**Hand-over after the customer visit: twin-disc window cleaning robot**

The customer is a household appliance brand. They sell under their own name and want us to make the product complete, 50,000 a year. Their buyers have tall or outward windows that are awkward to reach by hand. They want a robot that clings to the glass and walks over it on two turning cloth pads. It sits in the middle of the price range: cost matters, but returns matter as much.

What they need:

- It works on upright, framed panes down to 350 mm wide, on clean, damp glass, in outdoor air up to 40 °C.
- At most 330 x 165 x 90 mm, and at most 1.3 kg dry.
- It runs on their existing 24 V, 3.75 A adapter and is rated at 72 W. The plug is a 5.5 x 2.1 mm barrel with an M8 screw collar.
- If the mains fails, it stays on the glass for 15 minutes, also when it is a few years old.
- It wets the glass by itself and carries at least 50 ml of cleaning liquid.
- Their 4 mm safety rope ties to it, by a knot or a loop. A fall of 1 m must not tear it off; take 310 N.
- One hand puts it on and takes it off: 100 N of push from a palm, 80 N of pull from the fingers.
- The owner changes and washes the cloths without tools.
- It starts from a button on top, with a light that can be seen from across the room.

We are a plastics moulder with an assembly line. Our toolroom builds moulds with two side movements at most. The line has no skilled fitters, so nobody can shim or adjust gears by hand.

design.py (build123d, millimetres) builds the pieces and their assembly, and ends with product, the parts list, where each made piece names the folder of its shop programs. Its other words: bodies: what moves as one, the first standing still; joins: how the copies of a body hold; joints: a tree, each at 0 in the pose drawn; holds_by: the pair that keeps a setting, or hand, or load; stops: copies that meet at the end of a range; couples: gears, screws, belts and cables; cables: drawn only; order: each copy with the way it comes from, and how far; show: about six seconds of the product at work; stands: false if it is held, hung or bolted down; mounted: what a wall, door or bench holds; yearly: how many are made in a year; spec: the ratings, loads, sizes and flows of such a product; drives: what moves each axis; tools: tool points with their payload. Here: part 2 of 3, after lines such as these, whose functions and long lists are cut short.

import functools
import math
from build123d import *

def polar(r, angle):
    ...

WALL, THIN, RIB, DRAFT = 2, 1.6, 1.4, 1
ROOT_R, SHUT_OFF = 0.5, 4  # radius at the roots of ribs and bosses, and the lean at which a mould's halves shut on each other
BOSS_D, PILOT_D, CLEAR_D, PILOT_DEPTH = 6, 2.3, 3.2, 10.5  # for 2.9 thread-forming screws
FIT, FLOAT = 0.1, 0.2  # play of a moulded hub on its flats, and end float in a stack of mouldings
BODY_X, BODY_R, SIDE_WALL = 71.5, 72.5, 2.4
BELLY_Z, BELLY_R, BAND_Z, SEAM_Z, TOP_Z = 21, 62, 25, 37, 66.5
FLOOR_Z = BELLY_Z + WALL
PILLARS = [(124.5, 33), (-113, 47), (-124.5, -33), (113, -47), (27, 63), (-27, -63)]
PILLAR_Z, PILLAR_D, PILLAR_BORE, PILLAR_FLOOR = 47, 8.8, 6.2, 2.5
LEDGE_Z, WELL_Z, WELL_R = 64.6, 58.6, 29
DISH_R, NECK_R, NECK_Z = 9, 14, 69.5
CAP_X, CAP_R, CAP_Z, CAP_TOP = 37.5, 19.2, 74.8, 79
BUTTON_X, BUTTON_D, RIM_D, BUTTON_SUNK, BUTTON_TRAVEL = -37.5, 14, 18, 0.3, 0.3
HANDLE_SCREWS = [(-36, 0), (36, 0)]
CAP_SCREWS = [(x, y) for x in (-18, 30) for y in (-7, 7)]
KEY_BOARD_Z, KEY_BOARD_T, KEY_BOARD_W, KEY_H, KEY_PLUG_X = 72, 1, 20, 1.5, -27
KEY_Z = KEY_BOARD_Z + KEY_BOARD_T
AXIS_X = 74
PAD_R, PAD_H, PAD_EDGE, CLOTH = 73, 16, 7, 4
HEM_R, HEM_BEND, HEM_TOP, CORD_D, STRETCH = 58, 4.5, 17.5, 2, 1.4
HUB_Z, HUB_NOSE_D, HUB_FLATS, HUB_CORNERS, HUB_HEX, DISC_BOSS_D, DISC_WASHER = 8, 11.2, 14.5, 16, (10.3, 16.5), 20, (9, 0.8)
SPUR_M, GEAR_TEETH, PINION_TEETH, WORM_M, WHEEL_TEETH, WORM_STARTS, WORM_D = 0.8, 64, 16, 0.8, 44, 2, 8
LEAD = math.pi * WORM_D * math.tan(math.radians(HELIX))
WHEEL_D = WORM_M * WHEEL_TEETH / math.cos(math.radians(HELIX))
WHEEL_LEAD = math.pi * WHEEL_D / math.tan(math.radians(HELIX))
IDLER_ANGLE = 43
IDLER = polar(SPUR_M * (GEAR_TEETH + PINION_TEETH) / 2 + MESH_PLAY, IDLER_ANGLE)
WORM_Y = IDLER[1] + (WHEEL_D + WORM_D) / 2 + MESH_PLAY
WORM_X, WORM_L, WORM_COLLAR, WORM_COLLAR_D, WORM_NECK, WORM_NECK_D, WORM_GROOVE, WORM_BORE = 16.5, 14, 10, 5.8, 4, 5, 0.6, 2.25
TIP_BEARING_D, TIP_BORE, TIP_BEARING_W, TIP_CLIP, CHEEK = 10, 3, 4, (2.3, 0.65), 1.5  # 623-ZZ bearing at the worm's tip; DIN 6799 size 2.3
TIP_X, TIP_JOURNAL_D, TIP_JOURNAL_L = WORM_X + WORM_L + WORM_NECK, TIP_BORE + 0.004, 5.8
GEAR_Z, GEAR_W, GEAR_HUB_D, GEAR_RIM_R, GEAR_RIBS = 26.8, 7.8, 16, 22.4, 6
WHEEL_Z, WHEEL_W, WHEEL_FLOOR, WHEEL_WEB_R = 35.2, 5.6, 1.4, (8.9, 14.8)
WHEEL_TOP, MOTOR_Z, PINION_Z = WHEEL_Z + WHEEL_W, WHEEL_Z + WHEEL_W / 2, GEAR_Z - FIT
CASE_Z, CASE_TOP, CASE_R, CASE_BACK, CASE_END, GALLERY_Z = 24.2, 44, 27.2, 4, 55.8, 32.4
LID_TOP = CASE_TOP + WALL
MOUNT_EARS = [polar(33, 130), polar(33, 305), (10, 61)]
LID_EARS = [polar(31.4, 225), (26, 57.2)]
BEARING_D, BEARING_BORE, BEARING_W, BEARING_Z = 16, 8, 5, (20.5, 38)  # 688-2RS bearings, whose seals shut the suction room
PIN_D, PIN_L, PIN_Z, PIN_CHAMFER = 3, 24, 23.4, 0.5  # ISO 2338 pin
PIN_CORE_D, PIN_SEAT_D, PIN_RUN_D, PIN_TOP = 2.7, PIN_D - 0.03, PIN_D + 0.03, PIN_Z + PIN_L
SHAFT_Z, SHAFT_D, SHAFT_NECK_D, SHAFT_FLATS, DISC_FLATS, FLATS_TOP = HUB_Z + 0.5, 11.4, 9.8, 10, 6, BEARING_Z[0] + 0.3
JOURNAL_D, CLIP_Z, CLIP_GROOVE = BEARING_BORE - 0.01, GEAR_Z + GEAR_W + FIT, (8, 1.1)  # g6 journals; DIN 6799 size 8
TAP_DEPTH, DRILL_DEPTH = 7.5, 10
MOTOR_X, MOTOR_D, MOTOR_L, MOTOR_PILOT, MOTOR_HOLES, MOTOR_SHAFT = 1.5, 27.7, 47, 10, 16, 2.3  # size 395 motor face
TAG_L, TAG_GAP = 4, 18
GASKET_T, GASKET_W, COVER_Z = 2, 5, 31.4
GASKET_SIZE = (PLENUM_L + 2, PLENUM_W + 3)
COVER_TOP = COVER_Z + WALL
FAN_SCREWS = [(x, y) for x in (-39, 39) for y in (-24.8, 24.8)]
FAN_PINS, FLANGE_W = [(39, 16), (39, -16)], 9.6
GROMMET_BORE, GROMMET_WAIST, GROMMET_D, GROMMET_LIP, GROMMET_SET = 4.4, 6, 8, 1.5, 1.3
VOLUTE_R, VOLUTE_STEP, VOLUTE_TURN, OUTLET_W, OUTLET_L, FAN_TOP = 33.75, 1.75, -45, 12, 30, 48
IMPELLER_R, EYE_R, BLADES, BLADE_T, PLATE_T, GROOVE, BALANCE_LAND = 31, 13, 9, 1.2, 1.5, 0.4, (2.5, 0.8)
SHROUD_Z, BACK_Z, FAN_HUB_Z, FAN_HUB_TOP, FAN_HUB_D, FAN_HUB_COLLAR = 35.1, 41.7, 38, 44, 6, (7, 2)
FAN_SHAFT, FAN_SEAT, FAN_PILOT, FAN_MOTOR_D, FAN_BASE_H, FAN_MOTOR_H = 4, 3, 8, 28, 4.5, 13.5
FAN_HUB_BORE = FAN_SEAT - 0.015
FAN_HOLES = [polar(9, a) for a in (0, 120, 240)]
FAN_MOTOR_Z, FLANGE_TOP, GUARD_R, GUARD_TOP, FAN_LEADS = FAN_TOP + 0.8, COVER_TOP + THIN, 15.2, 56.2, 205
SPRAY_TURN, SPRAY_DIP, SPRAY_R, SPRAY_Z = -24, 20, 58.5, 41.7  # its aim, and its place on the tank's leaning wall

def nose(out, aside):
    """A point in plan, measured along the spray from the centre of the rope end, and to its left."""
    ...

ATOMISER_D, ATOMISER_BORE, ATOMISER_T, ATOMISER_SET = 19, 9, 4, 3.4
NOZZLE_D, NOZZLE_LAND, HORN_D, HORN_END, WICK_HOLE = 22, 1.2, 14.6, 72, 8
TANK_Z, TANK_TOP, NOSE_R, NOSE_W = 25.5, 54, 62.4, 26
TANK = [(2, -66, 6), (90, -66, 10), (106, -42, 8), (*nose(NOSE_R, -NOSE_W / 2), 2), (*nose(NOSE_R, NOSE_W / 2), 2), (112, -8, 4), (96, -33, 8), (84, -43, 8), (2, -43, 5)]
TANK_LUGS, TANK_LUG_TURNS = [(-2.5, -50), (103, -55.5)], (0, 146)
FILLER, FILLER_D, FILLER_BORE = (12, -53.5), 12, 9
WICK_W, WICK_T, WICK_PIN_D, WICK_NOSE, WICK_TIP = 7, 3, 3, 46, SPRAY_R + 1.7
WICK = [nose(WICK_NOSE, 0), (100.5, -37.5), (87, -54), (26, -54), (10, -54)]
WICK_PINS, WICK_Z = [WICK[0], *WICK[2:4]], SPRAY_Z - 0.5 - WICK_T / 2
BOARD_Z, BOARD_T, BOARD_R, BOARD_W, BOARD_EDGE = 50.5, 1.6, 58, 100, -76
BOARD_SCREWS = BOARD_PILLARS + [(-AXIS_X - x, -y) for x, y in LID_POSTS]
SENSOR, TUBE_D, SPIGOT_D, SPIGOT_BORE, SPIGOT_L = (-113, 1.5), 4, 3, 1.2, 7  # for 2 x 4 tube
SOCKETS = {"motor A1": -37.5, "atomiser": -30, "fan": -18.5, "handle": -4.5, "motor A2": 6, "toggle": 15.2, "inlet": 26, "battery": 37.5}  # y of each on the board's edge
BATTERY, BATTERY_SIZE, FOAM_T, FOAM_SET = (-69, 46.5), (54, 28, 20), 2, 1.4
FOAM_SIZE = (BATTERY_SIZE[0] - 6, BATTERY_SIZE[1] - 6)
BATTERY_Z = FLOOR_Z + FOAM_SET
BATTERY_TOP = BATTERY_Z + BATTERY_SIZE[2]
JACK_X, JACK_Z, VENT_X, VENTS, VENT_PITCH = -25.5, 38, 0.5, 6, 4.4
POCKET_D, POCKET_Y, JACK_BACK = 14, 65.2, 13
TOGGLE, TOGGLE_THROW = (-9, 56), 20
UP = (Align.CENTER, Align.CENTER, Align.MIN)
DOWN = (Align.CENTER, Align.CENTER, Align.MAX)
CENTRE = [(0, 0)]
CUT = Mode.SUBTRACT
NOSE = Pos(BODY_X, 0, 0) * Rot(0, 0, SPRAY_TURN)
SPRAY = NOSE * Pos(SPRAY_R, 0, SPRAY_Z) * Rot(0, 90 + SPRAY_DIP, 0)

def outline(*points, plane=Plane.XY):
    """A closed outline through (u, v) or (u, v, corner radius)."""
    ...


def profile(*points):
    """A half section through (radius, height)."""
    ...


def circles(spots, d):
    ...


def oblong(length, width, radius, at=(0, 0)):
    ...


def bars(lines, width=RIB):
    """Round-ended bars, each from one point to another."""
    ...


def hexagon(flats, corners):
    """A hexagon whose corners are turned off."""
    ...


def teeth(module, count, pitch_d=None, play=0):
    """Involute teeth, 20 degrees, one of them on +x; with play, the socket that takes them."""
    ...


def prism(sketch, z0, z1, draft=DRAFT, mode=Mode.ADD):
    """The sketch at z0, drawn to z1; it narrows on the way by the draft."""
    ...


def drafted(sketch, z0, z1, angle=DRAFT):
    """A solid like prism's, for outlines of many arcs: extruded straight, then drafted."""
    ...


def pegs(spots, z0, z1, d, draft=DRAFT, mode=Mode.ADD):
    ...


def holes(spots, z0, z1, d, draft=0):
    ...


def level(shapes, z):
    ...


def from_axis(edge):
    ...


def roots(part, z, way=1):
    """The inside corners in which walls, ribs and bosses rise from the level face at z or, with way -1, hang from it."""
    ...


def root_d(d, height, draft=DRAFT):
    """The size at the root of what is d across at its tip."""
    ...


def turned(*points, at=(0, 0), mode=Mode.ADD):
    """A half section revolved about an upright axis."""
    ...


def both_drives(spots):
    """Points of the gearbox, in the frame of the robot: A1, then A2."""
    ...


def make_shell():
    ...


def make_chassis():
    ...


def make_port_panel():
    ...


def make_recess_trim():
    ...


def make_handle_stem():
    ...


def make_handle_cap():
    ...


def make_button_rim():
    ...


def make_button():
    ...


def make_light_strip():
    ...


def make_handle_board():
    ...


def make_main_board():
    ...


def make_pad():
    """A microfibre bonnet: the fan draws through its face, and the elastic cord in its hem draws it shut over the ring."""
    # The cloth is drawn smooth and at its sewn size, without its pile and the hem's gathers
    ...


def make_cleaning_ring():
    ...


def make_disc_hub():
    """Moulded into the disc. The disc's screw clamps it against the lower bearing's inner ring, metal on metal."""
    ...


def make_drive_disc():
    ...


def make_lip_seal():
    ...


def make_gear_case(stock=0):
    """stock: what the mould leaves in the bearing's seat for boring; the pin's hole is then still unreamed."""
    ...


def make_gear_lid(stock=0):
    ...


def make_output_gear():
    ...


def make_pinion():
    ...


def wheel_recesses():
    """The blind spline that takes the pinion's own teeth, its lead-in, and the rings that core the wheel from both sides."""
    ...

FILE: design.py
def make_wheel_blank():
    with BuildPart() as blank:
        pegs(CENTRE, 0, WHEEL_W, WHEEL_D + 2 * WORM_M, 0)
        wheel_recesses()
    return blank.part


WHEEL_TWIST = 360 * WHEEL_W / WHEEL_LEAD


def make_worm_wheel():
    with BuildPart() as wheel:
        add(Solid.extrude_linear_with_rotation(teeth(WORM_M, WHEEL_TEETH, WHEEL_D).face(), (0, 0, 0), (0, 0, WHEEL_W), WHEEL_TWIST))
        wheel_recesses()
    return wheel.part


WORM_TIP, WORM_ROOT = WORM_D / 2 + WORM_M, WORM_D / 2 - 1.25 * WORM_M
WORM_MESH = IDLER[0] - WORM_X


def make_worm():
    """Right-handed, two starts. The motor's shaft bottoms in the collar; the bearing sits between the neck and a clip."""
    over, shoulder, (groove_d, groove_w) = WORM_TIP + 0.1, WORM_L + WORM_NECK, TIP_CLIP
    flank = WORM_GROOVE / 2 + (over - WORM_ROOT) * math.tan(math.radians(20))
    groove = Solid.sweep(profile((WORM_ROOT, -WORM_GROOVE / 2), (over, -flank), (over, flank), (WORM_ROOT, WORM_GROOVE / 2)).face(), Edge.make_helix(LEAD, LEAD, WORM_D / 2), is_frenet=True)
    bore, journal, clip, end = WORM_BORE / 2, TIP_JOURNAL_D / 2, shoulder + TIP_BEARING_W, shoulder + TIP_JOURNAL_L
    with BuildPart() as worm:
        turned((0, 0), (bore, 0), (bore, 0.3 - WORM_COLLAR), (bore + 0.3, -WORM_COLLAR), (WORM_COLLAR_D / 2, -WORM_COLLAR), (WORM_COLLAR_D / 2, 0), (WORM_TIP, 0), (WORM_TIP, WORM_L),
               (WORM_NECK_D / 2, WORM_L), (WORM_NECK_D / 2, shoulder), (journal, shoulder), (journal, clip), (groove_d / 2, clip), (groove_d / 2, clip + groove_w),
               (journal, clip + groove_w), (journal, end - 0.3), (journal - 0.3, end), (0, end))
        for turn in range(-5, 4):
            add(Pos(0, 0, WORM_MESH + turn * LEAD / WORM_STARTS) * groove, mode=CUT)
    return worm.part


SHAFT_TOP, SHAFT_SHOULDERS = BEARING_Z[1] + BEARING_W, (BEARING_Z[0] + BEARING_W, BEARING_Z[1] - FIT)
COLLAR_Z = SHAFT_SHOULDERS[0] + 0.5


def make_output_shaft():
    (groove_d, groove_w), (low, high), journal, neck = CLIP_GROOVE, SHAFT_SHOULDERS, JOURNAL_D / 2, SHAFT_NECK_D / 2
    with BuildPart() as shaft:
        turned((0, SHAFT_Z), (journal - 0.5, SHAFT_Z), (journal, SHAFT_Z + 0.5), (journal, low), (neck, low), (neck, COLLAR_Z), (SHAFT_D / 2, COLLAR_Z), (SHAFT_D / 2, CLIP_Z),
               (groove_d / 2, CLIP_Z), (groove_d / 2, CLIP_Z + groove_w), (neck, CLIP_Z + groove_w), (neck, high - 0.3), (neck - 0.3, high), (journal, high),
               (journal, SHAFT_TOP - 0.5), (journal - 0.5, SHAFT_TOP), (0, SHAFT_TOP))
        # Two flats for the disc's hub, six for the gear
        for flats, count, z0, z1 in ((DISC_FLATS, 2, SHAFT_Z, FLATS_TOP), (SHAFT_FLATS, 6, GEAR_Z, CLIP_Z)):
            with Locations((0, 0, z0)), PolarLocations((flats + WALL) / 2, count, 90):
                Box(WALL, SHAFT_D, z1 - z0, align=UP, mode=CUT)
        turned((0, SHAFT_Z), (1.5, SHAFT_Z), (1.5, SHAFT_Z + TAP_DEPTH), (1.25, SHAFT_Z + TAP_DEPTH), (1.25, SHAFT_Z + DRILL_DEPTH), (0, SHAFT_Z + DRILL_DEPTH + 0.75), mode=CUT)
    return shaft.part


# ---------------------------------------------------------------- fan


def volute(out, beyond=0):
    """Two half circles that widen clockwise into the outlet, grown by out."""
    small, large = VOLUTE_R + out, VOLUTE_R + 2 * VOLUTE_STEP + out
    with BuildSketch() as sketch:
        side = -VOLUTE_STEP - large + OUTLET_W + 2 * out
        tongue = (side, math.sqrt(small**2 - (side - VOLUTE_STEP) ** 2))
        with BuildLine():
            ThreePointArc((VOLUTE_STEP + small, 0), (VOLUTE_STEP, small), tongue)
            Polyline(tongue, (side, OUTLET_L + beyond), (-VOLUTE_STEP - large, OUTLET_L + beyond), (-VOLUTE_STEP - large, 0))
            ThreePointArc((-VOLUTE_STEP - large, 0), (-VOLUTE_STEP, -large), (VOLUTE_STEP + small, 0))
        make_face()
        fillet(sketch.vertices().sort_by_distance((*tongue, 0))[0], 0.9)
    return Rot(0, 0, VOLUTE_TURN) * sketch.sketch


def volute_body():
    """The outlet's mouth leans back, so that the mould's halves shut on each other there at a slant."""
    with BuildPart() as body:
        prism(volute(THIN, 2), COVER_TOP, FAN_TOP)
        fillet(level(body.edges(), FAN_TOP), 1.5 * THIN)
        with Locations(Rot(0, 0, VOLUTE_TURN) * Pos(OUTLET_W / 2 - VOLUTE_R - 3 * VOLUTE_STEP, OUTLET_L, COVER_TOP) * Rot(SHUT_OFF - 90, 0, 0)):
            Box(OUTLET_W + 4 * THIN, FAN_TOP, OUTLET_W, align=UP, mode=CUT)
    return body.part


def fan_flanges():
    return bars([FAN_SCREWS[:2], FAN_SCREWS[2:]], FLANGE_W)


def make_plenum_cover():
    with BuildPart() as cover:
        with BuildSketch(Plane.XY.offset(COVER_Z)):
            add(oblong(*GASKET_SIZE, 6))
            add(volute(THIN + 0.2))
            add(fan_flanges())
        extrude(amount=WALL)
        # The inlet's lip reaches into the impeller's eye
        pegs(CENTRE, COVER_TOP, SHROUD_Z + 1, 2 * EYE_R - 1)
        turned((0, COVER_Z), (EYE_R, COVER_Z), (EYE_R - 1.8, COVER_Z + 1.5), (EYE_R - 1.9, SHROUD_Z + 1), (0, SHROUD_Z + 1), mode=CUT)
        holes(FAN_SCREWS, COVER_Z, COVER_TOP, GROMMET_WAIST)
        pegs(FAN_PINS, COVER_TOP, FLANGE_TOP, 2.5, 3)
    return cover.part


def make_plenum_gasket():
    length, width = GASKET_SIZE
    with BuildPart() as gasket:
        with BuildSketch():
            RectangleRounded(length, width, 6)
            RectangleRounded(length - 2 * GASKET_W, width - 2 * GASKET_W, 1.5, mode=CUT)
        extrude(amount=GASKET_T)
    return gasket.part


def make_fan_housing():
    with BuildPart() as guard:
        turned((GUARD_R, FAN_TOP), (GUARD_R + 1.5, FAN_TOP), (GUARD_R + 1.35, GUARD_TOP), (GUARD_R + 0.15, GUARD_TOP))
        prism(bars([(polar(GUARD_R - 3, FAN_LEADS), polar(GUARD_R + 4, FAN_LEADS))], 8), GUARD_TOP, FAN_TOP, mode=CUT)
    with BuildPart() as room:
        prism(volute(0, 2), COVER_TOP, FAN_TOP - THIN)
        fillet(level(room.edges(), FAN_TOP - THIN), THIN / 2)
    with BuildPart() as housing:
        add(volute_body())
        prism(fan_flanges(), COVER_TOP, FLANGE_TOP)
        fillet(roots(housing.part, FLANGE_TOP), THIN / 2)
        add(room.part, mode=CUT)
        holes(FAN_SCREWS, COVER_TOP, FLANGE_TOP, GROMMET_WAIST)
        holes(FAN_PINS, COVER_TOP, FLANGE_TOP, 2.6)
        # The motor sits hard on the roof, and the whole fan floats on its grommets and gasket; a collar keeps leads off the bell
        pegs(CENTRE, FAN_TOP, FAN_MOTOR_Z, FAN_MOTOR_D)
        holes(FAN_HOLES, FAN_TOP - THIN, FAN_MOTOR_Z, 2.7)
        holes(CENTRE, FAN_TOP - THIN, FAN_MOTOR_Z, FAN_PILOT + 0.1)
        add(guard.part)
        fillet(roots(housing.part, FAN_TOP), ROOT_R)
    return housing.part


def blades(thickness):
    """Backward-curved blades for a clockwise turn."""
    with BuildSketch() as sketch:
        for k in range(BLADES):
            at = 360 * k / BLADES
            SlotArc(Edge.make_three_point_arc(polar(EYE_R + 2, at), polar(22.5, at + 32), polar(IMPELLER_R - 1.7, at + 55)), thickness)
    return sketch.sketch


def fan_hub_body():
    r, (collar_d, collar_h), middle = FAN_HUB_D / 2, FAN_HUB_COLLAR, (FAN_HUB_Z + FAN_HUB_TOP) / 2
    with BuildPart() as body:
        pegs(CENTRE, FAN_HUB_Z, FAN_HUB_TOP, 2 * r, 0)
        pegs(CENTRE, middle - collar_h / 2, middle + collar_h / 2, collar_d, 0)
    return body.part


def make_impeller_hub():
    """Moulded into the impeller, and pressed on the shaft up to its shoulder; the nut clamps only brass."""
    # The knurl on its collar is left smooth
    bore = FAN_HUB_BORE / 2
    with BuildPart() as hub:
        add(fan_hub_body())
        turned((0, FAN_HUB_Z), (bore, FAN_HUB_Z), (bore, FAN_HUB_TOP - 0.15), (bore + 0.15, FAN_HUB_TOP), (0, FAN_HUB_TOP), mode=CUT)
    return hub.part


def make_impeller():
    boss, foot = FAN_HUB_COLLAR[0] / 2 + 1.5, FAN_HUB_Z + 0.8
    with BuildPart() as impeller:
        turned((0, foot), (boss - 0.1, foot), (boss, BACK_Z, 1), (IMPELLER_R, BACK_Z), (IMPELLER_R, BACK_Z + PLATE_T), (0, BACK_Z + PLATE_T))
        prism(blades(BLADE_T + 0.1), BACK_Z, SHROUD_Z + PLATE_T - GROOVE, 0.5)
        fillet([edge for edge in roots(impeller.part, BACK_Z, -1) if from_axis(edge) > EYE_R], PLATE_T / 2)
        add(fan_hub_body(), mode=CUT)
    return impeller.part


# The welded impeller is balanced on its motor to grade G6.3, by paring the shroud's land before the cover goes on; the cuts are left out
def make_impeller_shroud():
    top, (width, height) = SHROUD_Z + PLATE_T, BALANCE_LAND
    with BuildPart() as shroud:
        turned((EYE_R, SHROUD_Z), (IMPELLER_R - width - 0.3, SHROUD_Z), (IMPELLER_R - width, SHROUD_Z - height), (IMPELLER_R, SHROUD_Z - height), (IMPELLER_R, top), (EYE_R, top, 0.8))
        prism(blades(BLADE_T + 0.15), top, top - GROOVE, 0, CUT)
    return shroud.part


# ---------------------------------------------------------------- spray


def tank_outline(out=0):
    with BuildSketch() as sketch:
        add(outline(*TANK))
        if out:
            offset(amount=out)
    return sketch.sketch


def tank_body(out, bottom):
    """The tank's outside, or its room; the nose leans over so that the atomiser looks down at the glass."""
    with BuildPart() as body:
        add(drafted(tank_outline(out), TANK_TOP, bottom))
        split(bisect_by=Plane(SPRAY).offset(out), keep=Keep.BOTTOM)
        fillet(level(body.edges(), bottom), THIN + out / 2)
    return body.part


def wick_hole():
    """The wick's way to the atomiser, which the slide forms."""
    with BuildPart() as hole:
        with BuildSketch(Plane(NOSE * Location(Plane.YZ.offset(SPRAY_R - 2.5 * THIN)))):
            with Locations((0, WICK_Z + WICK_T / 2)):
                Circle(WICK_HOLE / 2)
        extrude(amount=4 * THIN)
    return hole.part


def make_tank():
    floor, r = TANK_Z + THIN, NOZZLE_D / 2 + FIT / 2
    with BuildPart() as guides:
        # Three lugs centre the nozzle for welding; all their flanks lean further than the nose, for the slide
        with BuildSketch(mode=Mode.PRIVATE) as feet:
            with PolarLocations(r + 0.7, 3):
                Rectangle(1.4, 5)
        prism(feet.sketch, 0, 0.8, SPRAY_DIP + 3)
    with BuildPart() as tank:
        add(tank_body(0, TANK_Z))
        add(SPRAY * guides.part)
        prism(bars([(lug, tuple(Vector(lug) + Vector(polar(4, turn)))[:2]) for lug, turn in zip(TANK_LUGS, TANK_LUG_TURNS)], BOSS_D + 1), TANK_TOP, TANK_TOP - WALL)
        pegs([FILLER], TANK_Z, BELLY_Z, FILLER_D + 0.1)
        fillet(roots(tank.part, TANK_Z, -1), THIN / 2)
        add(tank_body(-THIN, floor), mode=CUT)
        add(wick_hole(), mode=CUT)
        # The wick is pushed onto three pins, down to their ribs
        pegs(WICK_PINS, floor, WICK_Z + WICK_T + 1.5, root_d(WICK_PIN_D + 0.2, WICK_Z + WICK_T - floor, 0.7), 0.7)
        prism(bars([((x - 3, y), (x + 3, y)) for x, y in WICK_PINS], 1.4), floor, WICK_Z, 0.7)
        fillet([edge for edge in tank.edges(Select.NEW) if edge.length > WICK_W], THIN / 2)
        fillet(roots(tank.part, floor), ROOT_R)
        holes([FILLER], BELLY_Z, floor, FILLER_BORE, 0.7)
        holes(TANK_LUGS, TANK_TOP, TANK_TOP - WALL, CLEAR_D)
    return tank.part


def make_tank_lid():
    with BuildPart() as lid:
        prism(tank_outline(), TANK_TOP, TANK_TOP + THIN)
        prism(tank_outline(-THIN - 0.1), TANK_TOP, TANK_TOP - 1.2, 3)
        prism(tank_outline(-THIN - 1.4), TANK_TOP - 1.2, TANK_TOP, 3, CUT)
    return lid.part


def make_tank_plug():
    """A hollow bung with a pull tab, and a bead that catches inside the tank."""
    # A knife slit in its tip lets air into the tank; it has no width here
    r, neck = FILLER_BORE / 2 + 0.3, TANK_Z + THIN - BELLY_Z + FLOAT
    with BuildPart() as plug:
        turned((r - 2, -1.5), (7, -1.5), (7, 0), (r, 0), (r, neck), (r + 0.3, neck + 0.5), (r - 0.8, neck + 2.2), (0, neck + 2.2), (0, neck + 0.7), (r - 2, neck + 0.7))
        prism(bars([((0, -5.5), (0, -9))], 5), -1.5, 0, 0)
    return plug.part


def wick_outline():
    with BuildSketch() as sketch:
        add(bars(zip(WICK, WICK[1:]), WICK_W))
        add(outline(nose(WICK_TIP, -WICK_W / 2), nose(WICK_TIP, WICK_W / 2), nose(WICK_NOSE, WICK_W / 2), nose(WICK_NOSE, -WICK_W / 2)))
        add(circles(WICK_PINS, WICK_W + 3))
    return sketch.sketch


def make_wick():
    """It runs the length of the tank and presses on the mesh, which it wets and strains for however the robot hangs."""
    with BuildPart() as wick:
        prism(wick_outline(), 0, WICK_T, 0)
        holes(WICK_PINS, 0, WICK_T, WICK_PIN_D)
    return wick.part


def make_nozzle():
    """It squeezes the atomiser's ring on the tank's nose; its horn clears a 30 degree cone of mist, and ends flush with the body."""
    r, pocket, horn, back = NOZZLE_D / 2, ATOMISER_D / 2 + 0.3, HORN_D / 2, ATOMISER_SET + 1.5
    length = (HORN_END - SPRAY_R) / math.cos(math.radians(SPRAY_DIP))
    with BuildPart() as nozzle:
        turned((pocket, 0), (r, 0), (r, NOZZLE_LAND), (r - 0.1, back, 1), (horn, back), (horn - 0.25, length + 4), (horn - 1.4, length + 4), (ATOMISER_BORE / 2 + 0.7, ATOMISER_SET), (pocket - 0.05, ATOMISER_SET))
        split(bisect_by=Plane(Pos(0, 0, length) * Rot(0, -SPRAY_DIP, 0)), keep=Keep.BOTTOM)
        prism(oblong(3, 3, 0.3, (0, r - 0.5)), 0, ATOMISER_SET - 1, mode=CUT)  # way of the leads
    return nozzle.part


def make_battery_pad():
    with BuildPart() as pad:
        prism(oblong(*FOAM_SIZE, 2), 0, FOAM_T, 0)
    return pad.part


# ---------------------------------------------------------------- bought parts


@functools.cache
def make_screw(d, length, head_d, head_h, point):
    """A pan head screw with a cross recess; point is the length over which its tip narrows."""
    with BuildPart() as screw:
        turned((0, -length), (0.3 if point > 1 else d / 2 - point, -length), (d / 2, point - length), (d / 2, 0), (head_d / 2, 0), (head_d / 2, head_h, 0.5 * head_h), (0, head_h))
        with Locations((0, 0, head_h)):
            for turn in (0, 90):
                Box(0.55 * head_d, 0.13 * head_d, 0.55 * head_h, rotation=(0, 0, turn), align=DOWN, mode=CUT)
    return screw.part


def make_cap_screw(d, length, head_d, key):
    with BuildPart() as screw:
        turned((0, -length), (d / 2 - 0.3, -length), (d / 2, 0.3 - length), (d / 2, 0), (head_d / 2, 0), (head_d / 2, d, 0.3), (0, d))
        prism(hexagon(key, 1.15 * key), d, 0.45 * d, 0, CUT)
    return screw.part


def make_washer_screw():
    with BuildPart() as screw:
        add(make_screw(2.2, 8, 4.2, 2, 1.8))
        pegs(CENTRE, 0, 0.6, GROMMET_D - 0.5, 0)
    return screw.part


def make_nut(d, flats, height):
    with BuildPart() as nut:
        with BuildSketch():
            RegularPolygon(flats / 2, 6, major_radius=False)
            Circle(d / 2, mode=CUT)
        extrude(amount=height)
    return nut.part


def make_ring(bore, d, width):
    with BuildPart() as ring:
        turned((bore / 2, 0), (d / 2, 0), (d / 2, width), (bore / 2, width))
    return ring.part


def make_torus(bore, cord):
    with BuildPart() as ring:
        Torus((bore + cord) / 2, cord / 2)
    return ring.part


def make_grommet():
    bore, waist, r, grip = GROMMET_BORE / 2, GROMMET_WAIST / 2, GROMMET_D / 2, FLANGE_TOP - COVER_Z
    with BuildPart() as grommet:
        turned((bore, -GROMMET_LIP), (r, -GROMMET_LIP, 0.6), (r, 0), (waist, 0), (waist, grip), (r, grip), (r, grip + GROMMET_LIP, 0.6), (bore, grip + GROMMET_LIP))
    return grommet.part


def make_clip(groove_d, d, thickness):
    gap, mouth = 0.41 * groove_d, 0.31 * d
    with BuildPart() as clip:
        with BuildSketch():
            Circle(d / 2)
            Circle(groove_d / 2, mode=CUT)
            Polygon((0, -gap), (groove_d / 2, -gap), (0.53 * d, -mouth), (0.53 * d, mouth), (groove_d / 2, gap), (0, gap), align=None, mode=CUT)
        extrude(amount=thickness)
    return clip.part


def make_pin():
    with BuildPart() as pin:
        r, end = PIN_D / 2, PIN_CORE_D / 2 - 0.02
        turned((0, 0), (end, 0), (r, PIN_CHAMFER), (r, PIN_L - PIN_CHAMFER), (end, PIN_L), (0, PIN_L))
    return pin.part


def make_drive_motor():
    r, pilot, bore = MOTOR_D / 2, MOTOR_PILOT / 2, MOTOR_SHAFT / 2 + 0.03
    with BuildPart() as motor:
        turned((bore, 2), (pilot, 2), (pilot, 0), (r, 0, 1), (r, -MOTOR_L, 0.5), (pilot, -MOTOR_L), (pilot, -MOTOR_L - 2.5), (bore, -MOTOR_L - 2.5))
        holes([(-MOTOR_HOLES / 2, 0), (MOTOR_HOLES / 2, 0)], 0, -5, 2.5)
        with Locations((0, 0, -MOTOR_L)), GridLocations(TAG_GAP, 0, 2, 1):
            Box(0.5, 2.8, TAG_L, align=DOWN)
    return motor.part


def make_motor_shaft():  # the knurl under the worm is left smooth
    with BuildPart() as shaft:
        pegs(CENTRE, -MOTOR_L - 3, WORM_X - MOTOR_X, MOTOR_SHAFT, 0)
    return shaft.part


def make_fan_stator():
    r, bore = FAN_MOTOR_D / 2, FAN_SHAFT / 2 + 0.03
    with BuildPart() as stator:
        turned((bore, -2), (FAN_PILOT / 2, -2), (FAN_PILOT / 2, 0), (r, 0), (r, FAN_BASE_H), (r - 3, FAN_BASE_H), (r - 3, FAN_MOTOR_H - 2), (bore, FAN_MOTOR_H - 2))
        holes(FAN_HOLES, 0, FAN_BASE_H, 2.5)
    return stator.part


def make_fan_rotor():
    r, shoulder, nut = FAN_MOTOR_D / 2, FAN_HUB_TOP - FAN_MOTOR_Z, FAN_HUB_Z - FAN_MOTOR_Z
    with BuildPart() as rotor:
        turned((0, shoulder), (FAN_SHAFT / 2, shoulder), (FAN_SHAFT / 2, FAN_MOTOR_H - 1.5), (r - 2.6, FAN_MOTOR_H - 1.5), (r - 2.6, FAN_BASE_H + 0.5), (r, FAN_BASE_H + 0.5),
               (r, FAN_MOTOR_H, 1.5), (0, FAN_MOTOR_H))
        pegs(CENTRE, shoulder, nut - 5, FAN_SEAT, 0)
    return rotor.part


def make_atomiser():
    """A piezo ring with a steel mesh, in its silicone mount."""
    bore, r, mesh = ATOMISER_BORE / 2, ATOMISER_D / 2, (ATOMISER_T - 0.6) / 2
    with BuildPart() as atomiser:
        turned((0, mesh), (bore, mesh), (bore, 0), (r, 0, 0.5), (r, ATOMISER_T, 0.5), (bore, ATOMISER_T), (bore, ATOMISER_T - mesh), (0, ATOMISER_T - mesh))
    return atomiser.part


def make_battery():
    with BuildPart() as battery:
        Box(*BATTERY_SIZE, align=UP)
        fillet(battery.edges(), 2.5)
    return battery.part


def make_jack():
    """A 5.5 x 2.1 barrel socket; the plug's collar screws onto the thread beyond the flange."""
    with BuildPart() as jack:
        turned((0, 4 - JACK_BACK), (4, 4 - JACK_BACK), (4, 0), (5.5, 0), (5.5, 1.5), (4, 1.5), (4, 7), (2.8, 7), (2.8, -2.5), (1, -2.5), (1, 5.5), (0, 5.5))
        with Locations((0, 0, -JACK_BACK)), GridLocations(5, 0, 2, 1):
            Box(0.5, 2.4, 4, align=UP)
    return jack.part


def make_toggle():
    with BuildPart() as toggle:
        Box(13, 8, 10, align=DOWN)
        pegs(CENTRE, 0, 7, 6, 0)
        turned((0, 3), (1.95, 3), (1.95, 7), (0, 7), mode=CUT)
        with Locations((0, 0, -10)), GridLocations(9, 0, 2, 1):
            Box(0.8, 2, 5, align=DOWN)
    return toggle.part


def make_toggle_lever():
    with BuildPart() as lever:
        turned((0, 0), (1.1, 0), (1.35, 9, 1.1), (0, 9))
        Sphere(1.9)
    return lever.part


def make_key_switch():
    with BuildPart() as switch:
        Box(5.1, 5.1, KEY_H - BUTTON_TRAVEL, align=UP)
        holes(CENTRE, 0.4, KEY_H, 2.1)
    return switch.part


def make_key_plunger():
    with BuildPart() as plunger:
        pegs(CENTRE, 0.4 + BUTTON_TRAVEL, KEY_H, 2, 0)
    return plunger.part


# ---------------------------------------------------------------- assembly

SIDES = (-1, 1)
DRIVES = [Pos(side * AXIS_X, 0, 0) * Rot(0, 0, 90 - 90 * side) for side in SIDES]
ALONG_X = Location(Plane.YZ)
MOTOR = Pos(MOTOR_X, WORM_Y, MOTOR_Z) * ALONG_X
WORM = Pos(WORM_X, WORM_Y, MOTOR_Z) * ALONG_X * Rot(0, 0, 180)
FLIP = Rot(180, 0, 0)
# The teeth stand in mesh: a tooth of the wheel points at the worm's groove
PINION_TURN = 90 - WHEEL_TWIST / 2
GEAR_TURN = IDLER_ANGLE - (PINION_TURN - IDLER_ANGLE - 180 + 180 / PINION_TEETH) * PINION_TEETH / GEAR_TEETH
OUTPUTS = [drive * Rot(0, 0, GEAR_TURN) for drive in DRIVES]
LEVER_Z = FLOOR_Z - 6

if __name__ == "__main__":
    pad, ring, disc, hub, seal = make_pad(), make_cleaning_ring(), make_drive_disc(), make_disc_hub(), make_lip_seal()
    case, lid, shaft, gear = make_gear_case(), make_gear_lid(), make_output_shaft(), make_output_gear()
    pinion, wheel, worm, pin = make_pinion(), make_worm_wheel(), make_worm(), make_pin()
    motor, motor_shaft, o_ring, cord = make_drive_motor(), make_motor_shaft(), make_torus(20, 1.5), make_torus(2 * (HEM_R + CLOTH) - 0.4, CORD_D)
    clip, tip_clip = make_clip(CLIP_GROOVE[0], 16, 1), make_clip(TIP_CLIP[0], 6, 0.6)
    inner_ring, outer_ring = make_ring(BEARING_BORE, 10.6, BEARING_W), make_ring(11, BEARING_D, BEARING_W)
    tip_inner_ring, tip_outer_ring = make_ring(TIP_BORE, 5.2, TIP_BEARING_W), make_ring(5.6, TIP_BEARING_D, TIP_BEARING_W)
    battery_pad, washer, grommet, fan_screw = make_battery_pad(), make_ring(3.2, *DISC_WASHER), make_grommet(), make_washer_screw()
    short_screw, long_screw, small_screw = make_screw(2.9, 9.5, 5.5, 2.4, 2.3), make_screw(2.9, 13, 5.5, 2.4, 2.3), make_screw(2.2, 8, 4.2, 1.8, 1.8)
    motor_screw, fan_motor_screw, disc_screw = make_cap_screw(2.5, 6, 4.5, 2), make_screw(2.5, 6, 5, 2.1, 0.3), make_screw(3, 8, 5.6, 2.4, 0.35)
    assembly = Compound(children=[
        make_chassis(),  # Chassis-1
        make_shell(),  # Shell-1

        make_port_panel(),  # Port panel-1
        make_recess_trim(),  # Recess trim-1
        make_handle_stem(),  # Handle stem-1
        make_handle_cap(),  # Handle cap-1
        make_light_strip(),  # Light strip-1
        Pos(BUTTON_X, 0, 0) * make_button_rim(),  # Button rim-1
        Pos(BUTTON_X, 0, 0) * make_button(),  # Button-1
        Pos(0, 0, KEY_BOARD_Z) * make_handle_board(),  # Handle board-1
        Pos(BUTTON_X, 0, KEY_Z) * make_key_switch(),  # Start switch-1
        Pos(BUTTON_X, 0, KEY_Z) * make_key_plunger(),  # Start switch plunger-1
        *[at * pad for at in OUTPUTS],  # Pad
        *[at * Pos(0, 0, PAD_H + CORD_D / 2 - 0.2) * cord for at in OUTPUTS],  # Hem elastic
        *[at * ring for at in OUTPUTS],  # Cleaning ring
        *[at * disc for at in OUTPUTS],  # Drive disc
        *[at * hub for at in OUTPUTS],  # Disc hub
        *[at * Pos(0, 0, HUB_Z) * FLIP * washer for at in OUTPUTS],  # Disc washer
        *[at * Pos(0, 0, HUB_Z - DISC_WASHER[1]) * FLIP * disc_screw for at in OUTPUTS],  # Disc screw
        *[at * seal for at in DRIVES],  # Lip seal
        *[at * case for at in DRIVES],  # Gear case
        *[at * lid for at in DRIVES],  # Gear lid
        *[at * Pos(0, 0, (FLOOR_Z + CASE_Z) / 2) * o_ring for at in DRIVES],  # Case O-ring
        *[at * shaft for at in OUTPUTS],  # Output shaft
        *[at * Pos(0, 0, GEAR_Z) * gear for at in OUTPUTS],  # Output gear
        *[at * Pos(0, 0, CLIP_Z) * Rot(0, 0, 90) * clip for at in OUTPUTS],  # Gear clip
        *[at * Pos(0, 0, z) * outer_ring for at in DRIVES for z in BEARING_Z],  # Bearing outer ring
        *[at * Pos(0, 0, z) * inner_ring for at in DRIVES for z in BEARING_Z],  # Bearing inner ring
        *[at * Pos(*IDLER, PIN_Z) * pin for at in DRIVES],  # Pinion pin
        *[at * Pos(*IDLER, PINION_Z) * Rot(0, 0, PINION_TURN) * pinion for at in DRIVES],  # Pinion
        *[at * Pos(*IDLER, WHEEL_Z) * Rot(0, 0, PINION_TURN) * wheel for at in DRIVES],  # Worm wheel
        *[at * WORM * worm for at in DRIVES],  # Worm
        *[at * WORM * Pos(0, 0, TIP_X - WORM_X) * tip_outer_ring for at in DRIVES],  # Worm bearing outer ring
        *[at * WORM * Pos(0, 0, TIP_X - WORM_X) * tip_inner_ring for at in DRIVES],  # Worm bearing inner ring
        *[at * WORM * Pos(0, 0, TIP_X - WORM_X + TIP_BEARING_W) * tip_clip for at in DRIVES],  # Worm clip
        *[at * MOTOR * motor for at in DRIVES],  # Drive motor
        *[at * MOTOR * motor_shaft for at in DRIVES],  # Drive motor shaft
        *[at * MOTOR * Pos(side * MOTOR_HOLES / 2, 0, CASE_BACK - MOTOR_X + 0.02) * motor_screw for at in DRIVES for side in SIDES],  # Motor screw
        *[Pos(*at, LID_TOP) * short_screw for at in both_drives(LID_EARS)],  # Lid screw
        *[Pos(*at, LID_TOP) * long_screw for at in both_drives(MOUNT_EARS)],  # Gearbox screw
        make_plenum_cover(),  # Plenum cover-1
        Pos(0, 0, COVER_Z - GASKET_T) * make_plenum_gasket(),  # Plenum gasket-1
        make_fan_housing(),  # Fan housing-1
        make_impeller(),  # Impeller-1
        make_impeller_shroud(),  # Impeller shroud-1
        make_impeller_hub(),  # Impeller hub-1
        *[Pos(*at, COVER_Z) * grommet for at in FAN_SCREWS],  # Fan mount
        Pos(0, 0, FAN_MOTOR_Z) * make_fan_stator(),  # Fan motor stator-1
        Pos(0, 0, FAN_MOTOR_Z) * make_fan_rotor(),  # Fan motor rotor-1
        Pos(0, 0, FAN_HUB_Z) * FLIP * make_nut(3, 5.5, 4),  # Impeller nut-1
        *[Pos(*at, FAN_TOP - THIN) * FLIP * fan_motor_screw for at in FAN_HOLES],  # Fan motor screw
        *[Pos(*at, FLANGE_TOP + GROMMET_SET) * fan_screw for at in FAN_SCREWS],  # Fan screw
        make_tank(),  # Tank-1
        make_tank_lid(),  # Tank lid-1
        Pos(0, 0, WICK_Z) * make_wick(),  # Wick-1
        Pos(*FILLER, (FLOOR_Z + TANK_Z) / 2) * make_torus(FILLER_D, 3),  # Filler O-ring-1
        Pos(*FILLER, BELLY_Z) * make_tank_plug(),  # Tank plug-1
        *[Pos(*at, TANK_TOP) * short_screw for at in TANK_LUGS],  # Tank screw
        SPRAY * Pos(0, 0, (ATOMISER_SET - ATOMISER_T) / 2) * make_atomiser(),  # Atomiser-1
        SPRAY * make_nozzle(),  # Nozzle-1
        Pos(*BATTERY, BATTERY_Z) * make_battery(),  # Battery-1
        *[Pos(*BATTERY, z) * battery_pad for z in (FLOOR_Z, BATTERY_TOP)],  # Battery pad
        Pos(-BODY_X, 0, BOARD_Z) * make_main_board(),  # Main board-1
        *[Pos(*at, BOARD_Z + BOARD_T) * short_screw for at in BOARD_SCREWS],  # Board screw
        Pos(JACK_X, POCKET_Y, JACK_Z) * Rot(-90, 0, 0) * make_jack(),  # Power socket-1
        Pos(JACK_X, POCKET_Y - WALL, JACK_Z) * Rot(90, 0, 0) * make_nut(8, 11, 2),  # Socket nut-1
        Pos(*TOGGLE, FLOOR_Z) * FLIP * make_toggle(),  # Toggle switch-1
        Pos(*TOGGLE, LEVER_Z) * Rot(0, -TOGGLE_THROW / 2, 0) * FLIP * make_toggle_lever(),  # Toggle lever-1
        Pos(*TOGGLE, BELLY_Z) * FLIP * make_nut(6, 8, 2),  # Toggle nut-1
        *[Pos(*at, NECK_Z) * FLIP * small_screw for at in CAP_SCREWS],  # Cap screw
        *[Pos(*at, WELL_Z - WALL) * FLIP * short_screw for at in HANDLE_SCREWS],  # Handle screw
        *[Pos(*at, PILLAR_Z - PILLAR_FLOOR) * FLIP * long_screw for at in PILLARS],  # Shell screw
    ])


def made(name, material, finish, **more):
    return {name: {"folder": name.lower().replace(" ", "_"), "material": material, "finish": finish, **more}}


def bought(names, what, **more):
    return {name: {"bought": what, **more} for name in names.split(", ")}


def thread(male, d, pitch, at, z0, z1):
    return {"male": male, "d": d, "pitch": pitch, "from": [*at, z0], "to": [*at, z1]}


def copies(name, numbers):
    return [f"{name}-{n}" for n in numbers]


def of(k, *names):
    return [f"{name}-{k}" for name in names]


def put(what, way=(0, 0, 1), travel=60):
    return {"put": [what] if isinstance(what, str) else what, "from": list(way), "travel": travel}


def group(name, first, *steps):
    return {"group": name, "steps": [{"put": [first] if isinstance(first, str) else first}, *steps]}


def placed(steps):
    return [copy for step in steps for copy in (step.get("put") or placed(step["steps"])) if copy[0] != "@"]


def hinge(name, at, axis=(0, 0, 1), **more):
    return {"name": name, "type": "hinge", "on": "frame", "moves": name, "at": list(at), "axis": list(axis), **more}


def cable(d, colour, points, start, end):
    """A lead through points, which leaves along start and arrives along end."""
    tangent = lambda a, b, c: [(q - p) * math.dist(b, c) ** 2 + (r - q) * math.dist(a, b) ** 2 for p, q, r in zip(a, b, c)]
    ways = [start, *map(tangent, points, points[1:], points[2:]), end]
    return {"d": d, "finish": colour, "through": [["frame", list(p), [v / math.hypot(*way) for v in way]] for p, way in zip(points, ways)]}


def leads(socket, pitch, points, ends, end, d=1.2, colours=("red", "black", "yellow", "blue")):
    """Wires side by side from a plug on the main board, each to its own end."""
    route = [(BOARD_EDGE - 1, SOCKETS[socket], WIRE_Z), *points, ends[0][0]]
    headings = [math.degrees(math.atan2(c[1] - a[1], c[0] - a[0])) for a, c in zip(route, route[2:])]
    out = []
    for k, (last, colour) in enumerate(zip(ends, colours)):
        aside = k - (len(ends) - 1) / 2
        first = (route[0][0], route[0][1] + aside * pitch, WIRE_Z)
        shifts = [polar(aside * (d + 0.2), heading + 90) for heading in headings]
        out.append(cable(d, f"{colour} plastic", [first, *[(x + dx, y + dy, z) for (x, y, z), (dx, dy) in zip(points, shifts)], *last], (1, 0, 0), end))
    return out


def motor_ends(side):
    x = side * (AXIS_X + MOTOR_X - MOTOR_L - TAG_L + 1)
    return [[(x - 10, y, WIRE_Z), (x - 2.5, y, MOTOR_Z + 13.5), (x, y, MOTOR_Z + 1.4)] for y in (side * WORM_Y - TAG_GAP / 2, side * WORM_Y + TAG_GAP / 2)]


def bearing(n):
    return of(n, "Bearing outer ring", "Bearing inner ring")


def gearbox_steps(k, side):
    """A gearbox is built upside down in its lid; worm, teeth and pin get 2 g of PAO grease with PTFE, NLGI 2, before the case closes over them."""
    return group(
        f"gearbox {k}", f"Gear lid-{k}",
        put(bearing(2 * k), BELOW, 12),
        put(f"Pinion pin-{k}", BELOW, 12),
        group(f"wormed motor {k}", of(k, "Drive motor", "Drive motor shaft"),
              put(f"Worm-{k}", (side, 0, 0), 15),
              put(of(k, "Worm bearing outer ring", "Worm bearing inner ring"), (side, 0, 0), 10),
              put(f"Worm clip-{k}", (0, side, 0), 10)),
        put(f"@wormed motor {k}", BELOW, 30),
        put(copies("Motor screw", (2 * k - 1, 2 * k)), (side, 0, 0), 12),
        {**put(f"Worm wheel-{k}", BELOW, 20), "lead": WHEEL_LEAD, "at": [side * (AXIS_X + IDLER[0]), side * IDLER[1], WHEEL_Z]},
        put(f"Pinion-{k}", BELOW, 20),
        group(f"output {k}", f"Output shaft-{k}", put(f"Output gear-{k}", travel=20), put(f"Gear clip-{k}", (*polar(side, GEAR_TURN - 90), 0), 35)),
        put(f"@output {k}", BELOW, 25),
        group(f"case {k}", f"Gear case-{k}", put(bearing(2 * k - 1), travel=30)),
        put(f"@case {k}", BELOW, 40),
        put(copies("Lid screw", (2 * k - 1, 2 * k)), travel=15),
        put(f"Case O-ring-{k}", BELOW, 20))


BELOW, WIRE_Z = (0, 0, -1), BOARD_Z + BOARD_T + 2.6
AXES = [(k, side, f"A{k}") for k, side in zip((1, 2), SIDES)]
DRIVE_MOTOR = "brushed DC motor 395, 24 V, 18 W, 6200 rpm at 28 mNm and 1 A, knurled shaft with 0.5 of end play"
FAN_MOTOR = "brushless motor 2806, 1700 rpm/V, two ball bearings, stainless shaft, with speed-controlled driver for 12 to 26 V, limited to 30 W"
START_SWITCH = "tactile switch 5.1 x 5.1 x 1.5, 3.5 N, 12 V 50 mA"
WHITE, BLACK, TUBE = "#f2f2f0 plastic", "#141414 plastic", "#e6e8e4 silicone rubber"

ORDER = [
    {"put": ["Chassis-1"]},
    put(of(1, "Toggle switch", "Toggle lever")),
    put("Toggle nut-1", BELOW, 20),
    *[step for k, side, _ in AXES for step in (gearbox_steps(k, side), put(f"@gearbox {k}"))],
    put(copies("Gearbox screw", range(1, 7)), travel=30),
    group("fan unit", "Fan housing-1",
          put(of(1, "Fan motor stator", "Fan motor rotor"), travel=25),
          put(copies("Fan motor screw", (1, 2, 3)), BELOW, 25),
          group("closed impeller", "Impeller hub-1", put("Impeller-1", travel=10), put("Impeller shroud-1", BELOW, 10)),
          put("@closed impeller", BELOW, 20),
          put("Impeller nut-1", BELOW, 15),
          put("Plenum cover-1", BELOW, 10),
          put("Plenum gasket-1", BELOW, 10),
          put(copies("Fan mount", range(1, 5)), travel=10)),
    put("@fan unit"),
    put(copies("Fan screw", range(1, 5)), travel=40),
    # Tank and atomiser are one spare part, which is tested wet before it goes in
    group("welded tank", "Tank-1",
          put("Wick-1", travel=25),
          put("Tank lid-1", travel=10),
          group("spray head", "Nozzle-1", put("Atomiser-1", -Plane(SPRAY).z_dir, 10)),
          put("@spray head", Plane(SPRAY).z_dir, 15),
          put("Filler O-ring-1", BELOW, 10)),
    put("@welded tank"),
    put(copies("Tank screw", (1, 2)), travel=25),
    group("padded battery", "Battery-1", put("Battery pad-1", BELOW, 10), put("Battery pad-2", travel=10)),
    put("@padded battery"),
    group("inlet", "Port panel-1", put("Power socket-1", (0, 1, 0), 25), put("Socket nut-1", (0, -1, 0), 15)),
    put("@inlet"),
    put("Main board-1", travel=25),
    put(copies("Board screw", range(1, 5)), travel=25),
    group("top", "Shell-1",
          put("Recess trim-1", travel=20),
          group("handle", "Handle cap-1",
                put("Button rim-1", BELOW, 10),
                put("Light strip-1", BELOW, 10),
                put("Button-1", BELOW, 10),
                group("key board", "Handle board-1", put(of(1, "Start switch", "Start switch plunger"), travel=10)),
                put("@key board", BELOW, 10),
                put("Handle stem-1", BELOW, 20),
                put(copies("Cap screw", range(1, 5)), BELOW, 25)),
          put("@handle", travel=25),
          put(copies("Handle screw", (1, 2)), BELOW, 35)),
    put("@top"),
    put(copies("Shell screw", range(1, 7)), BELOW, 50),
    put("Tank plug-1", BELOW, 25),
    put(copies("Lip seal", (1, 2)), BELOW, 25),
    *[step for k, _, _ in AXES for step in (group(f"disc {k}", f"Disc hub-{k}", put(f"Drive disc-{k}", travel=15)), put(f"@disc {k}", BELOW, 25))],
    put(copies("Disc washer", (1, 2)), BELOW, 15),
    put(copies("Disc screw", (1, 2)), BELOW, 20),
    *[step for k, _, _ in AXES for step in (
        group(f"dressed ring {k}", f"Cleaning ring-{k}", group(f"bonnet {k}", f"Pad-{k}", put(f"Hem elastic-{k}", travel=10)), put(f"@bonnet {k}", BELOW, 25)),
        put(f"@dressed ring {k}", BELOW, 25))],
]
TURNING = {
    **{axis: of(k, "Pad", "Hem elastic", "Cleaning ring", "Drive disc", "Disc hub", "Disc washer", "Disc screw", "Output shaft", "Output gear", "Gear clip")
       + copies("Bearing inner ring", (2 * k - 1, 2 * k)) for k, _, axis in AXES},
    **{f"{axis} idler": of(k, "Pinion", "Worm wheel") for k, _, axis in AXES},
    **{f"{axis} rotor": of(k, "Drive motor shaft", "Worm", "Worm bearing inner ring", "Worm clip") for k, _, axis in AXES},
    "fan": of(1, "Fan motor rotor", "Impeller hub", "Impeller", "Impeller shroud", "Impeller nut"),
    "button": of(1, "Button", "Start switch plunger"),
    "toggle": ["Toggle lever-1"],
}
FRAME = [copy for copy in placed(ORDER) if not any(copy in body for body in TURNING.values())]

product = {
    "name": "Twin-disc window cleaning robot",
    "yearly": 50000,
    "pieces": {
        **made("Chassis", "ABS", BLACK),
        **made("Shell", "ABS", WHITE),
        **made("Port panel", "ABS", BLACK),
        **made("Recess trim", "ABS", "#bf9a72 metallic paint"),
        **made("Handle stem", "ABS", WHITE),
        **made("Handle cap", "ABS", WHITE),
        **made("Light strip", "PC", "#7a0c14 plastic"),
        **made("Button rim", "ABS", "#e2e2e0 plastic"),
        **made("Button", "ABS", "#fcfcfc plastic"),
        **made("Handle board", "FR4", "green"),
        **made("Main board", "FR4", "green"),
        **made("Pad", "fabric", "#a9a9a7 fabric"),
        **made("Cleaning ring", "ABS", BLACK),
        **made("Drive disc", "acetal (POM)", BLACK),
        **made("Disc hub", "sintered stainless steel", "stainless steel"),
        **made("Lip seal", "rubber NBR", "black rubber"),
        **made("Gear case", "PBT-GF30", "#2c2c2e plastic"),
        **made("Gear lid", "PBT-GF30", "#2c2c2e plastic"),
        **made("Output shaft", "stainless steel 303", "stainless steel", threads=[thread(False, 3, 0.5, (0, 0), SHAFT_Z, SHAFT_Z + TAP_DEPTH)]),
        **made("Output gear", "acetal (POM)", "#eee9dc plastic"),
        **made("Pinion", "sintered bronze", "bronze"),
        **made("Worm wheel", "acetal (POM)", "#eee9dc plastic"),
        **made("Worm", "free-cutting steel 11SMnPb30", "steel"),
        **made("Plenum cover", "ABS", "#4a4c50 plastic"),
        **made("Plenum gasket", "foam", "black foam"),
        **made("Fan housing", "PBT-GF30", "#4a4c50 plastic"),
        **made("Impeller", "PA6-GF30", "#d8d4c8 plastic"),
        **made("Impeller shroud", "PA6-GF30", "#d8d4c8 plastic"),
        **made("Impeller hub", "brass C360", "brass"),
        **made("Tank", "ABS", "#cfe0e8 plastic"),
        **made("Tank lid", "ABS", "#cfe0e8 plastic"),
        **made("Tank plug", "silicone", "#303030 rubber"),
        **made("Wick", "felt", "#f0ece0 felt"),
        **made("Nozzle", "ABS", BLACK),
        **made("Battery pad", "foam", "black foam"),
        **bought("Drive motor", DRIVE_MOTOR, finish="zinc steel", material="steel", grams=90,
                 threads=[thread(False, 2.5, 0.45, (side * MOTOR_HOLES / 2, 0), 0, -5) for side in SIDES]),
        **bought("Drive motor shaft", DRIVE_MOTOR, finish="steel", material="steel", grams=2),
        **bought("Fan motor stator", FAN_MOTOR, finish="black anodised aluminium", material="aluminium", grams=28,
                 threads=[thread(False, 2.5, 0.45, at, 0, FAN_BASE_H) for at in FAN_HOLES]),
        **bought("Fan motor rotor", FAN_MOTOR, finish="zinc steel", material="steel", grams=17,
                 threads=[thread(True, 3, 0.5, (0, 0), FAN_HUB_Z - FAN_MOTOR_Z + 1, FAN_HUB_Z - FAN_MOTOR_Z - 5)]),
        **bought("Fan mount", "anti-vibration grommet 4.4 x 6 x 8, silicone, 40 Shore A", finish="#404040 rubber", material="silicone", grams=0.2),
        **bought("Fan screw", "washer-head screw for plastics 2.2 x 8", finish="zinc steel", material="steel", grams=0.5, threads=[thread(True, 2.2, -1, (0, 0), 0, -8)]),
        **bought("Atomiser", "ultrasonic mesh atomiser 16 mm, 113 kHz, 1.5 W, 40 ml/h, in a silicone mount 19 x 4", finish="#e6e8e4 rubber", material="silicone", grams=2),
        **bought("Hem elastic", "elastic cord 2 mm, 300 long, sewn into a loop", finish="#a9a9a7 fabric", material="rubber", grams=1),
        **bought("Battery", "lithium battery pack 14.8 V 600 mAh with protection board and thermistor", finish="#2a5fb0 plastic", material="plastic", grams=70),
        **bought("Power socket", "locking DC socket 5.5 x 2.1, 24 V 5 A, M8 x 0.75", finish="nickel", material="brass", grams=5, threads=[thread(True, 8, 0.75, (0, 0), 0, 4 - JACK_BACK)]),
        **bought("Toggle switch", "miniature toggle switch 28 V 5 A, M6 x 0.75", finish="#b02820 plastic", material="plastic", grams=4, threads=[thread(True, 6, 0.75, (0, 0), 0, 7)]),
        **bought("Toggle lever", "miniature toggle switch 28 V 5 A, M6 x 0.75", finish="chrome", material="brass", grams=0.5),
        **bought("Start switch", START_SWITCH, finish="steel", material="plastic", grams=0.08),
        **bought("Start switch plunger", START_SWITCH, finish="brass", material="brass", grams=0.02),
        **bought("Bearing outer ring, Bearing inner ring", "BEARING 688"),
        **bought("Worm bearing outer ring, Worm bearing inner ring", "BEARING 623"),
        **bought("Worm clip", "DIN6799 2.3"),
        **bought("Pinion pin", "ISO2338 3x24"),
        **bought("Gear clip", "DIN6799 8"),
        **bought("Case O-ring", "ORING 20x1.5"),
        **bought("Filler O-ring", "ORING 12x3"),
        **bought("Disc washer", "large washer 3.2 x 9 x 0.8, captive on its screw", finish="stainless steel", material="stainless steel", grams=0.35),
        **bought("Disc screw", "ISO7045 M3x8"),
        **bought("Motor screw", "ISO4762 M2.5x6"),
        **bought("Fan motor screw", "ISO7045 M2.5x6"),
        **bought("Impeller nut", "ISO10511 M3"),
        **bought("Socket nut", "panel nut M8 x 0.75, 11 across flats", finish="nickel", material="brass", grams=0.9, threads=[thread(False, 8, 0.75, (0, 0), 0, 2)]),
        **bought("Toggle nut", "panel nut M6 x 0.75, 8 across flats", finish="nickel", material="brass", grams=0.5, threads=[thread(False, 6, 0.75, (0, 0), 0, 2)]),
        **bought("Lid screw, Tank screw, Board screw, Handle screw", "TAPPING 2.9x9.5"),
        **bought("Gearbox screw, Shell screw", "TAPPING 2.9x13"),
        **bought("Cap screw", "TAPPING 2.2x8"),
    },
    # One step of the gait: the disc at the button end stands, and the frame swings round it; the next step swaps the discs
    "bodies": {"A1": TURNING["A1"], "frame": FRAME, **TURNING},
    # Nothing is bolted down: suction holds both pads on the pane, they stand in turn, and off the pane the robot lies on them
    "stands": False,
    "mounted": ["Pad-1"],
    # The M2.5 and M3 screws go in with thread locker, and the ultrasonic welds are drawn without their ridges
    "joins": [
        *[join for k, _, _ in AXES for join in (
            [*of(k, "Worm", "Drive motor shaft"), "press"],
            [*of(k, "Worm bearing inner ring", "Worm"), "press"],
            [*of(k, "Worm clip", "Worm"), "snap"],
            [*of(k, "Pinion pin", "Gear lid"), "press"],
            [f"Bearing outer ring-{2 * k - 1}", f"Gear case-{k}", "press"],
            [f"Bearing outer ring-{2 * k}", f"Gear lid-{k}", "press"],
            [*of(k, "Gear clip", "Output shaft"), "snap"],
            [*of(k, "Cleaning ring", "Drive disc"), "snap"],
            [*of(k, "Drive disc", "Disc hub"), "overmould"],
            [*of(k, "Hem elastic", "Pad"), "sew"],
            [f"Lip seal-{k}", "Chassis-1", "glue"],
            [f"Battery pad-{k}", "Battery-1", "glue"])],
        ["Impeller-1", "Impeller hub-1", "overmould"],
        ["Impeller hub-1", "Fan motor rotor-1", "press"],
        ["Impeller shroud-1", "Impeller-1", "weld"],
        ["Tank lid-1", "Tank-1", "weld"],
        ["Tank plug-1", "Tank-1", "press"],
        ["Plenum gasket-1", "Plenum cover-1", "glue"],
        ["Nozzle-1", "Tank-1", "weld"],
        ["Wick-1", "Tank-1", "press"],
        ["Start switch-1", "Handle board-1", "solder"],
    ],
    "joints": [
        hinge("A1", (-AXIS_X, 0, BEARING_Z[0]), BELOW, on="A1", moves="frame"),
        hinge("A2", (AXIS_X, 0, BEARING_Z[0])),
        *[joint for _, side, axis in AXES for joint in (
            hinge(f"{axis} idler", (side * (AXIS_X + IDLER[0]), side * IDLER[1], PINION_Z)),
            hinge(f"{axis} rotor", (side * (AXIS_X + MOTOR_X), side * WORM_Y, MOTOR_Z), (side, 0, 0)))],
        hinge("fan", (0, 0, FAN_MOTOR_Z), BELOW),
        hinge("toggle", (*TOGGLE, LEVER_Z), (0, 1, 0), range=[0, TOGGLE_THROW], holds_by=["Toggle switch-1", "Toggle lever-1"]),
        # The switch's own dome returns the button, which then has 0.2 of play under its rim
        {"name": "button", "type": "slide", "on": "frame", "moves": "button", "at": [BUTTON_X, 0, CAP_TOP], "axis": list(BELOW), "range": [0, BUTTON_TRAVEL],
         "holds_by": ["Start switch-1", "Start switch plunger-1"]},
    ],
    "stops": [
        {"joint": "button", "at": BUTTON_TRAVEL, "between": ["Start switch plunger-1", "Start switch-1"]},
    ],
    "couples": [couple for k, _, axis in AXES for couple in (
        {"follows": f"{axis} idler", "drive": axis, "ratio": -GEAR_TEETH / PINION_TEETH, "between": of(k, "Pinion", "Output gear")},
        {"follows": f"{axis} rotor", "drive": f"{axis} idler", "ratio": WHEEL_TEETH / WORM_STARTS, "between": of(k, "Worm", "Worm wheel")})],
    # Discs: the greased worm, with its lead angle of 11.5 degrees, and the spur stage pass 0.66 at a friction of 0.08, and 0.58 at 0.11.
    #   28 mN m x 88 x 0.58 = 1.4 N m at 70 rpm, against 1.2 for the pad at full suction and 0.2 for the seal. The worm doesn't lock: the bridge brakes the standing disc.
    # Fan: 3200 Pa at 21500 rpm for walking, and 2600 Pa at 19500 rpm on the battery (22 W, over 20 minutes). Each pad seals a circle of 124 and is pressed on with 39 N, or 31 N.
    #   At a friction of 0.5 the standing pad alone holds 1.6 times the filled weight, and both pads, parked on the battery, 2.6 times. The mist is dosed to keep the cloth only damp.
    "drives": [
        *[{"joint": axis, "by": of(k, "Drive motor", "Drive motor shaft"), "rated": 1.4, "peak": 2, "speed": 420} for k, _, axis in AXES],
        {"joint": "fan", "by": of(1, "Fan motor stator", "Fan motor rotor"), "rated": 0.01, "peak": 0.012, "speed": 129000},
    ],
    # On an upright pane the body's weight asks 0.9 N m of the standing disc. The payload is the tank's liquid, taken at the wiping pad
    "tools": [{"on": "Pad-2", "at": [AXIS_X, 0, 0], "payload_kg": 0.06}],
    # Rails: 24 V 3.75 A from the adapter, through the socket and a 4 A fuse; 14.8 V from the battery, through a 3 A plug and fuse.
    #   The higher of the two, through a diode each and the toggle, is the fan's rail. The disc rail comes from the adapter alone, through a MOSFET that the toggle turns on,
    #   so the battery never carries more than the fan and the controller, 1.9 A. 3.3 V 0.1 A comes from the board's converter, which also runs while the robot only charges.
    # Motors A1 and A2: a DRV8870 bridge each, two leads each; their shunts limit one to 1.33 A and both together to 2.1 A. Fan: its own driver, 1.3 A from the adapter,
    #   leads for supply, ground, speed and tacho. Atomiser: a resonant driver on the disc rail, 0.1 A, two leads. Charger: 0.2 A from the adapter. In all 3.7 A at most.
    # Start switch and LEDs: the controller's pins, four leads. Remote control: a 2.4 GHz module on the controller's UART; the handset is an accessory.
    # Gyroscope and pressure sensor: on the board's I2C bus; a tube leads from the suction room of A1 to the sensor. The toggle cuts all drives.
    "cables": [
        *leads("motor A1", 2, [(-66, -37.5, 55), (-55, -40, 55)], motor_ends(-1), BELOW),
        *leads("motor A2", 2, [(-55, 10, 54.7), (-25, 19.5, 54.7), (-8, 25, 54.9)], motor_ends(1), BELOW),
        *leads("atomiser", 2, [(-50, -26, 54.7), (-10, -22, 54.9), (45, -17, 54.9), (85, -4, 55), (115, 0, 51), (126, -6, 45)],
               [[tuple((SPRAY * Pos(x, y, 1.2)).position) for y in (ATOMISER_D / 2 + 4, ATOMISER_D / 2)] for x in (-0.6, 0.6)], -Plane(SPRAY).y_dir, 0.8),
        *leads("fan", 2.5, [(-55, -15, 53.5), (-32, -12, 51.5)], [[(*polar(FAN_MOTOR_D / 2, a), FAN_MOTOR_Z + 2.2)] for a in range(FAN_LEADS + 9, FAN_LEADS - 10, -6)], (*polar(-1, FAN_LEADS), 0),
               colours=("yellow", "blue", "black", "red")),
        # The handle's leads lie in a loop, so that the shell lifts far enough to unplug them
        *leads("handle", 2, [(-67, -3, 53.5), (-60, 8, 49.5), (-58, 22, 49), (-49, 28, 49.5), (-42, 20, 50), (-39, 6, 50.5), (-32, 0, 52), (KEY_PLUG_X + 1.5, 0, 58)],
               [[(KEY_PLUG_X, y, KEY_BOARD_Z - 2)] for y in (-1.5, -0.5, 0.5, 1.5)], (0, 0, 1), 0.8),
        *leads("toggle", 2.5, [(-52, 21, 54.7), (-28, 40, 54.5), (-15, 51, 51)], [[(TOGGLE[0] + x, TOGGLE[1], FLOOR_Z + 15)] for x in (4.5, -4.5)], BELOW, 1.6),
        *leads("inlet", 3, [(-54, 29, 54.7), (-38, 32, 53), (-29, 38, 48), (-26.5, 44, 40.5)], [[(JACK_X + x, POCKET_Y - JACK_BACK, JACK_Z)] for x in (2.5, -2.5)], (0, 1, 0), 1.6),
        *leads("battery", 2.5, [(-58, 37, 52), (-42, 39, 48.5), (-36.5, 40, 43)], [[(BATTERY[0] + BATTERY_SIZE[0] / 2, y, 37.5)] for y in (38.6, 40, 41.4)], (-1, 0, 0)),
        cable(TUBE_D, TUBE, [(*SENSOR, FLOOR_Z + SPIGOT_L), (*SENSOR, BOARD_Z - 4)], (0, 0, 1), (0, 0, 1)),
    ],
    "order": ORDER,
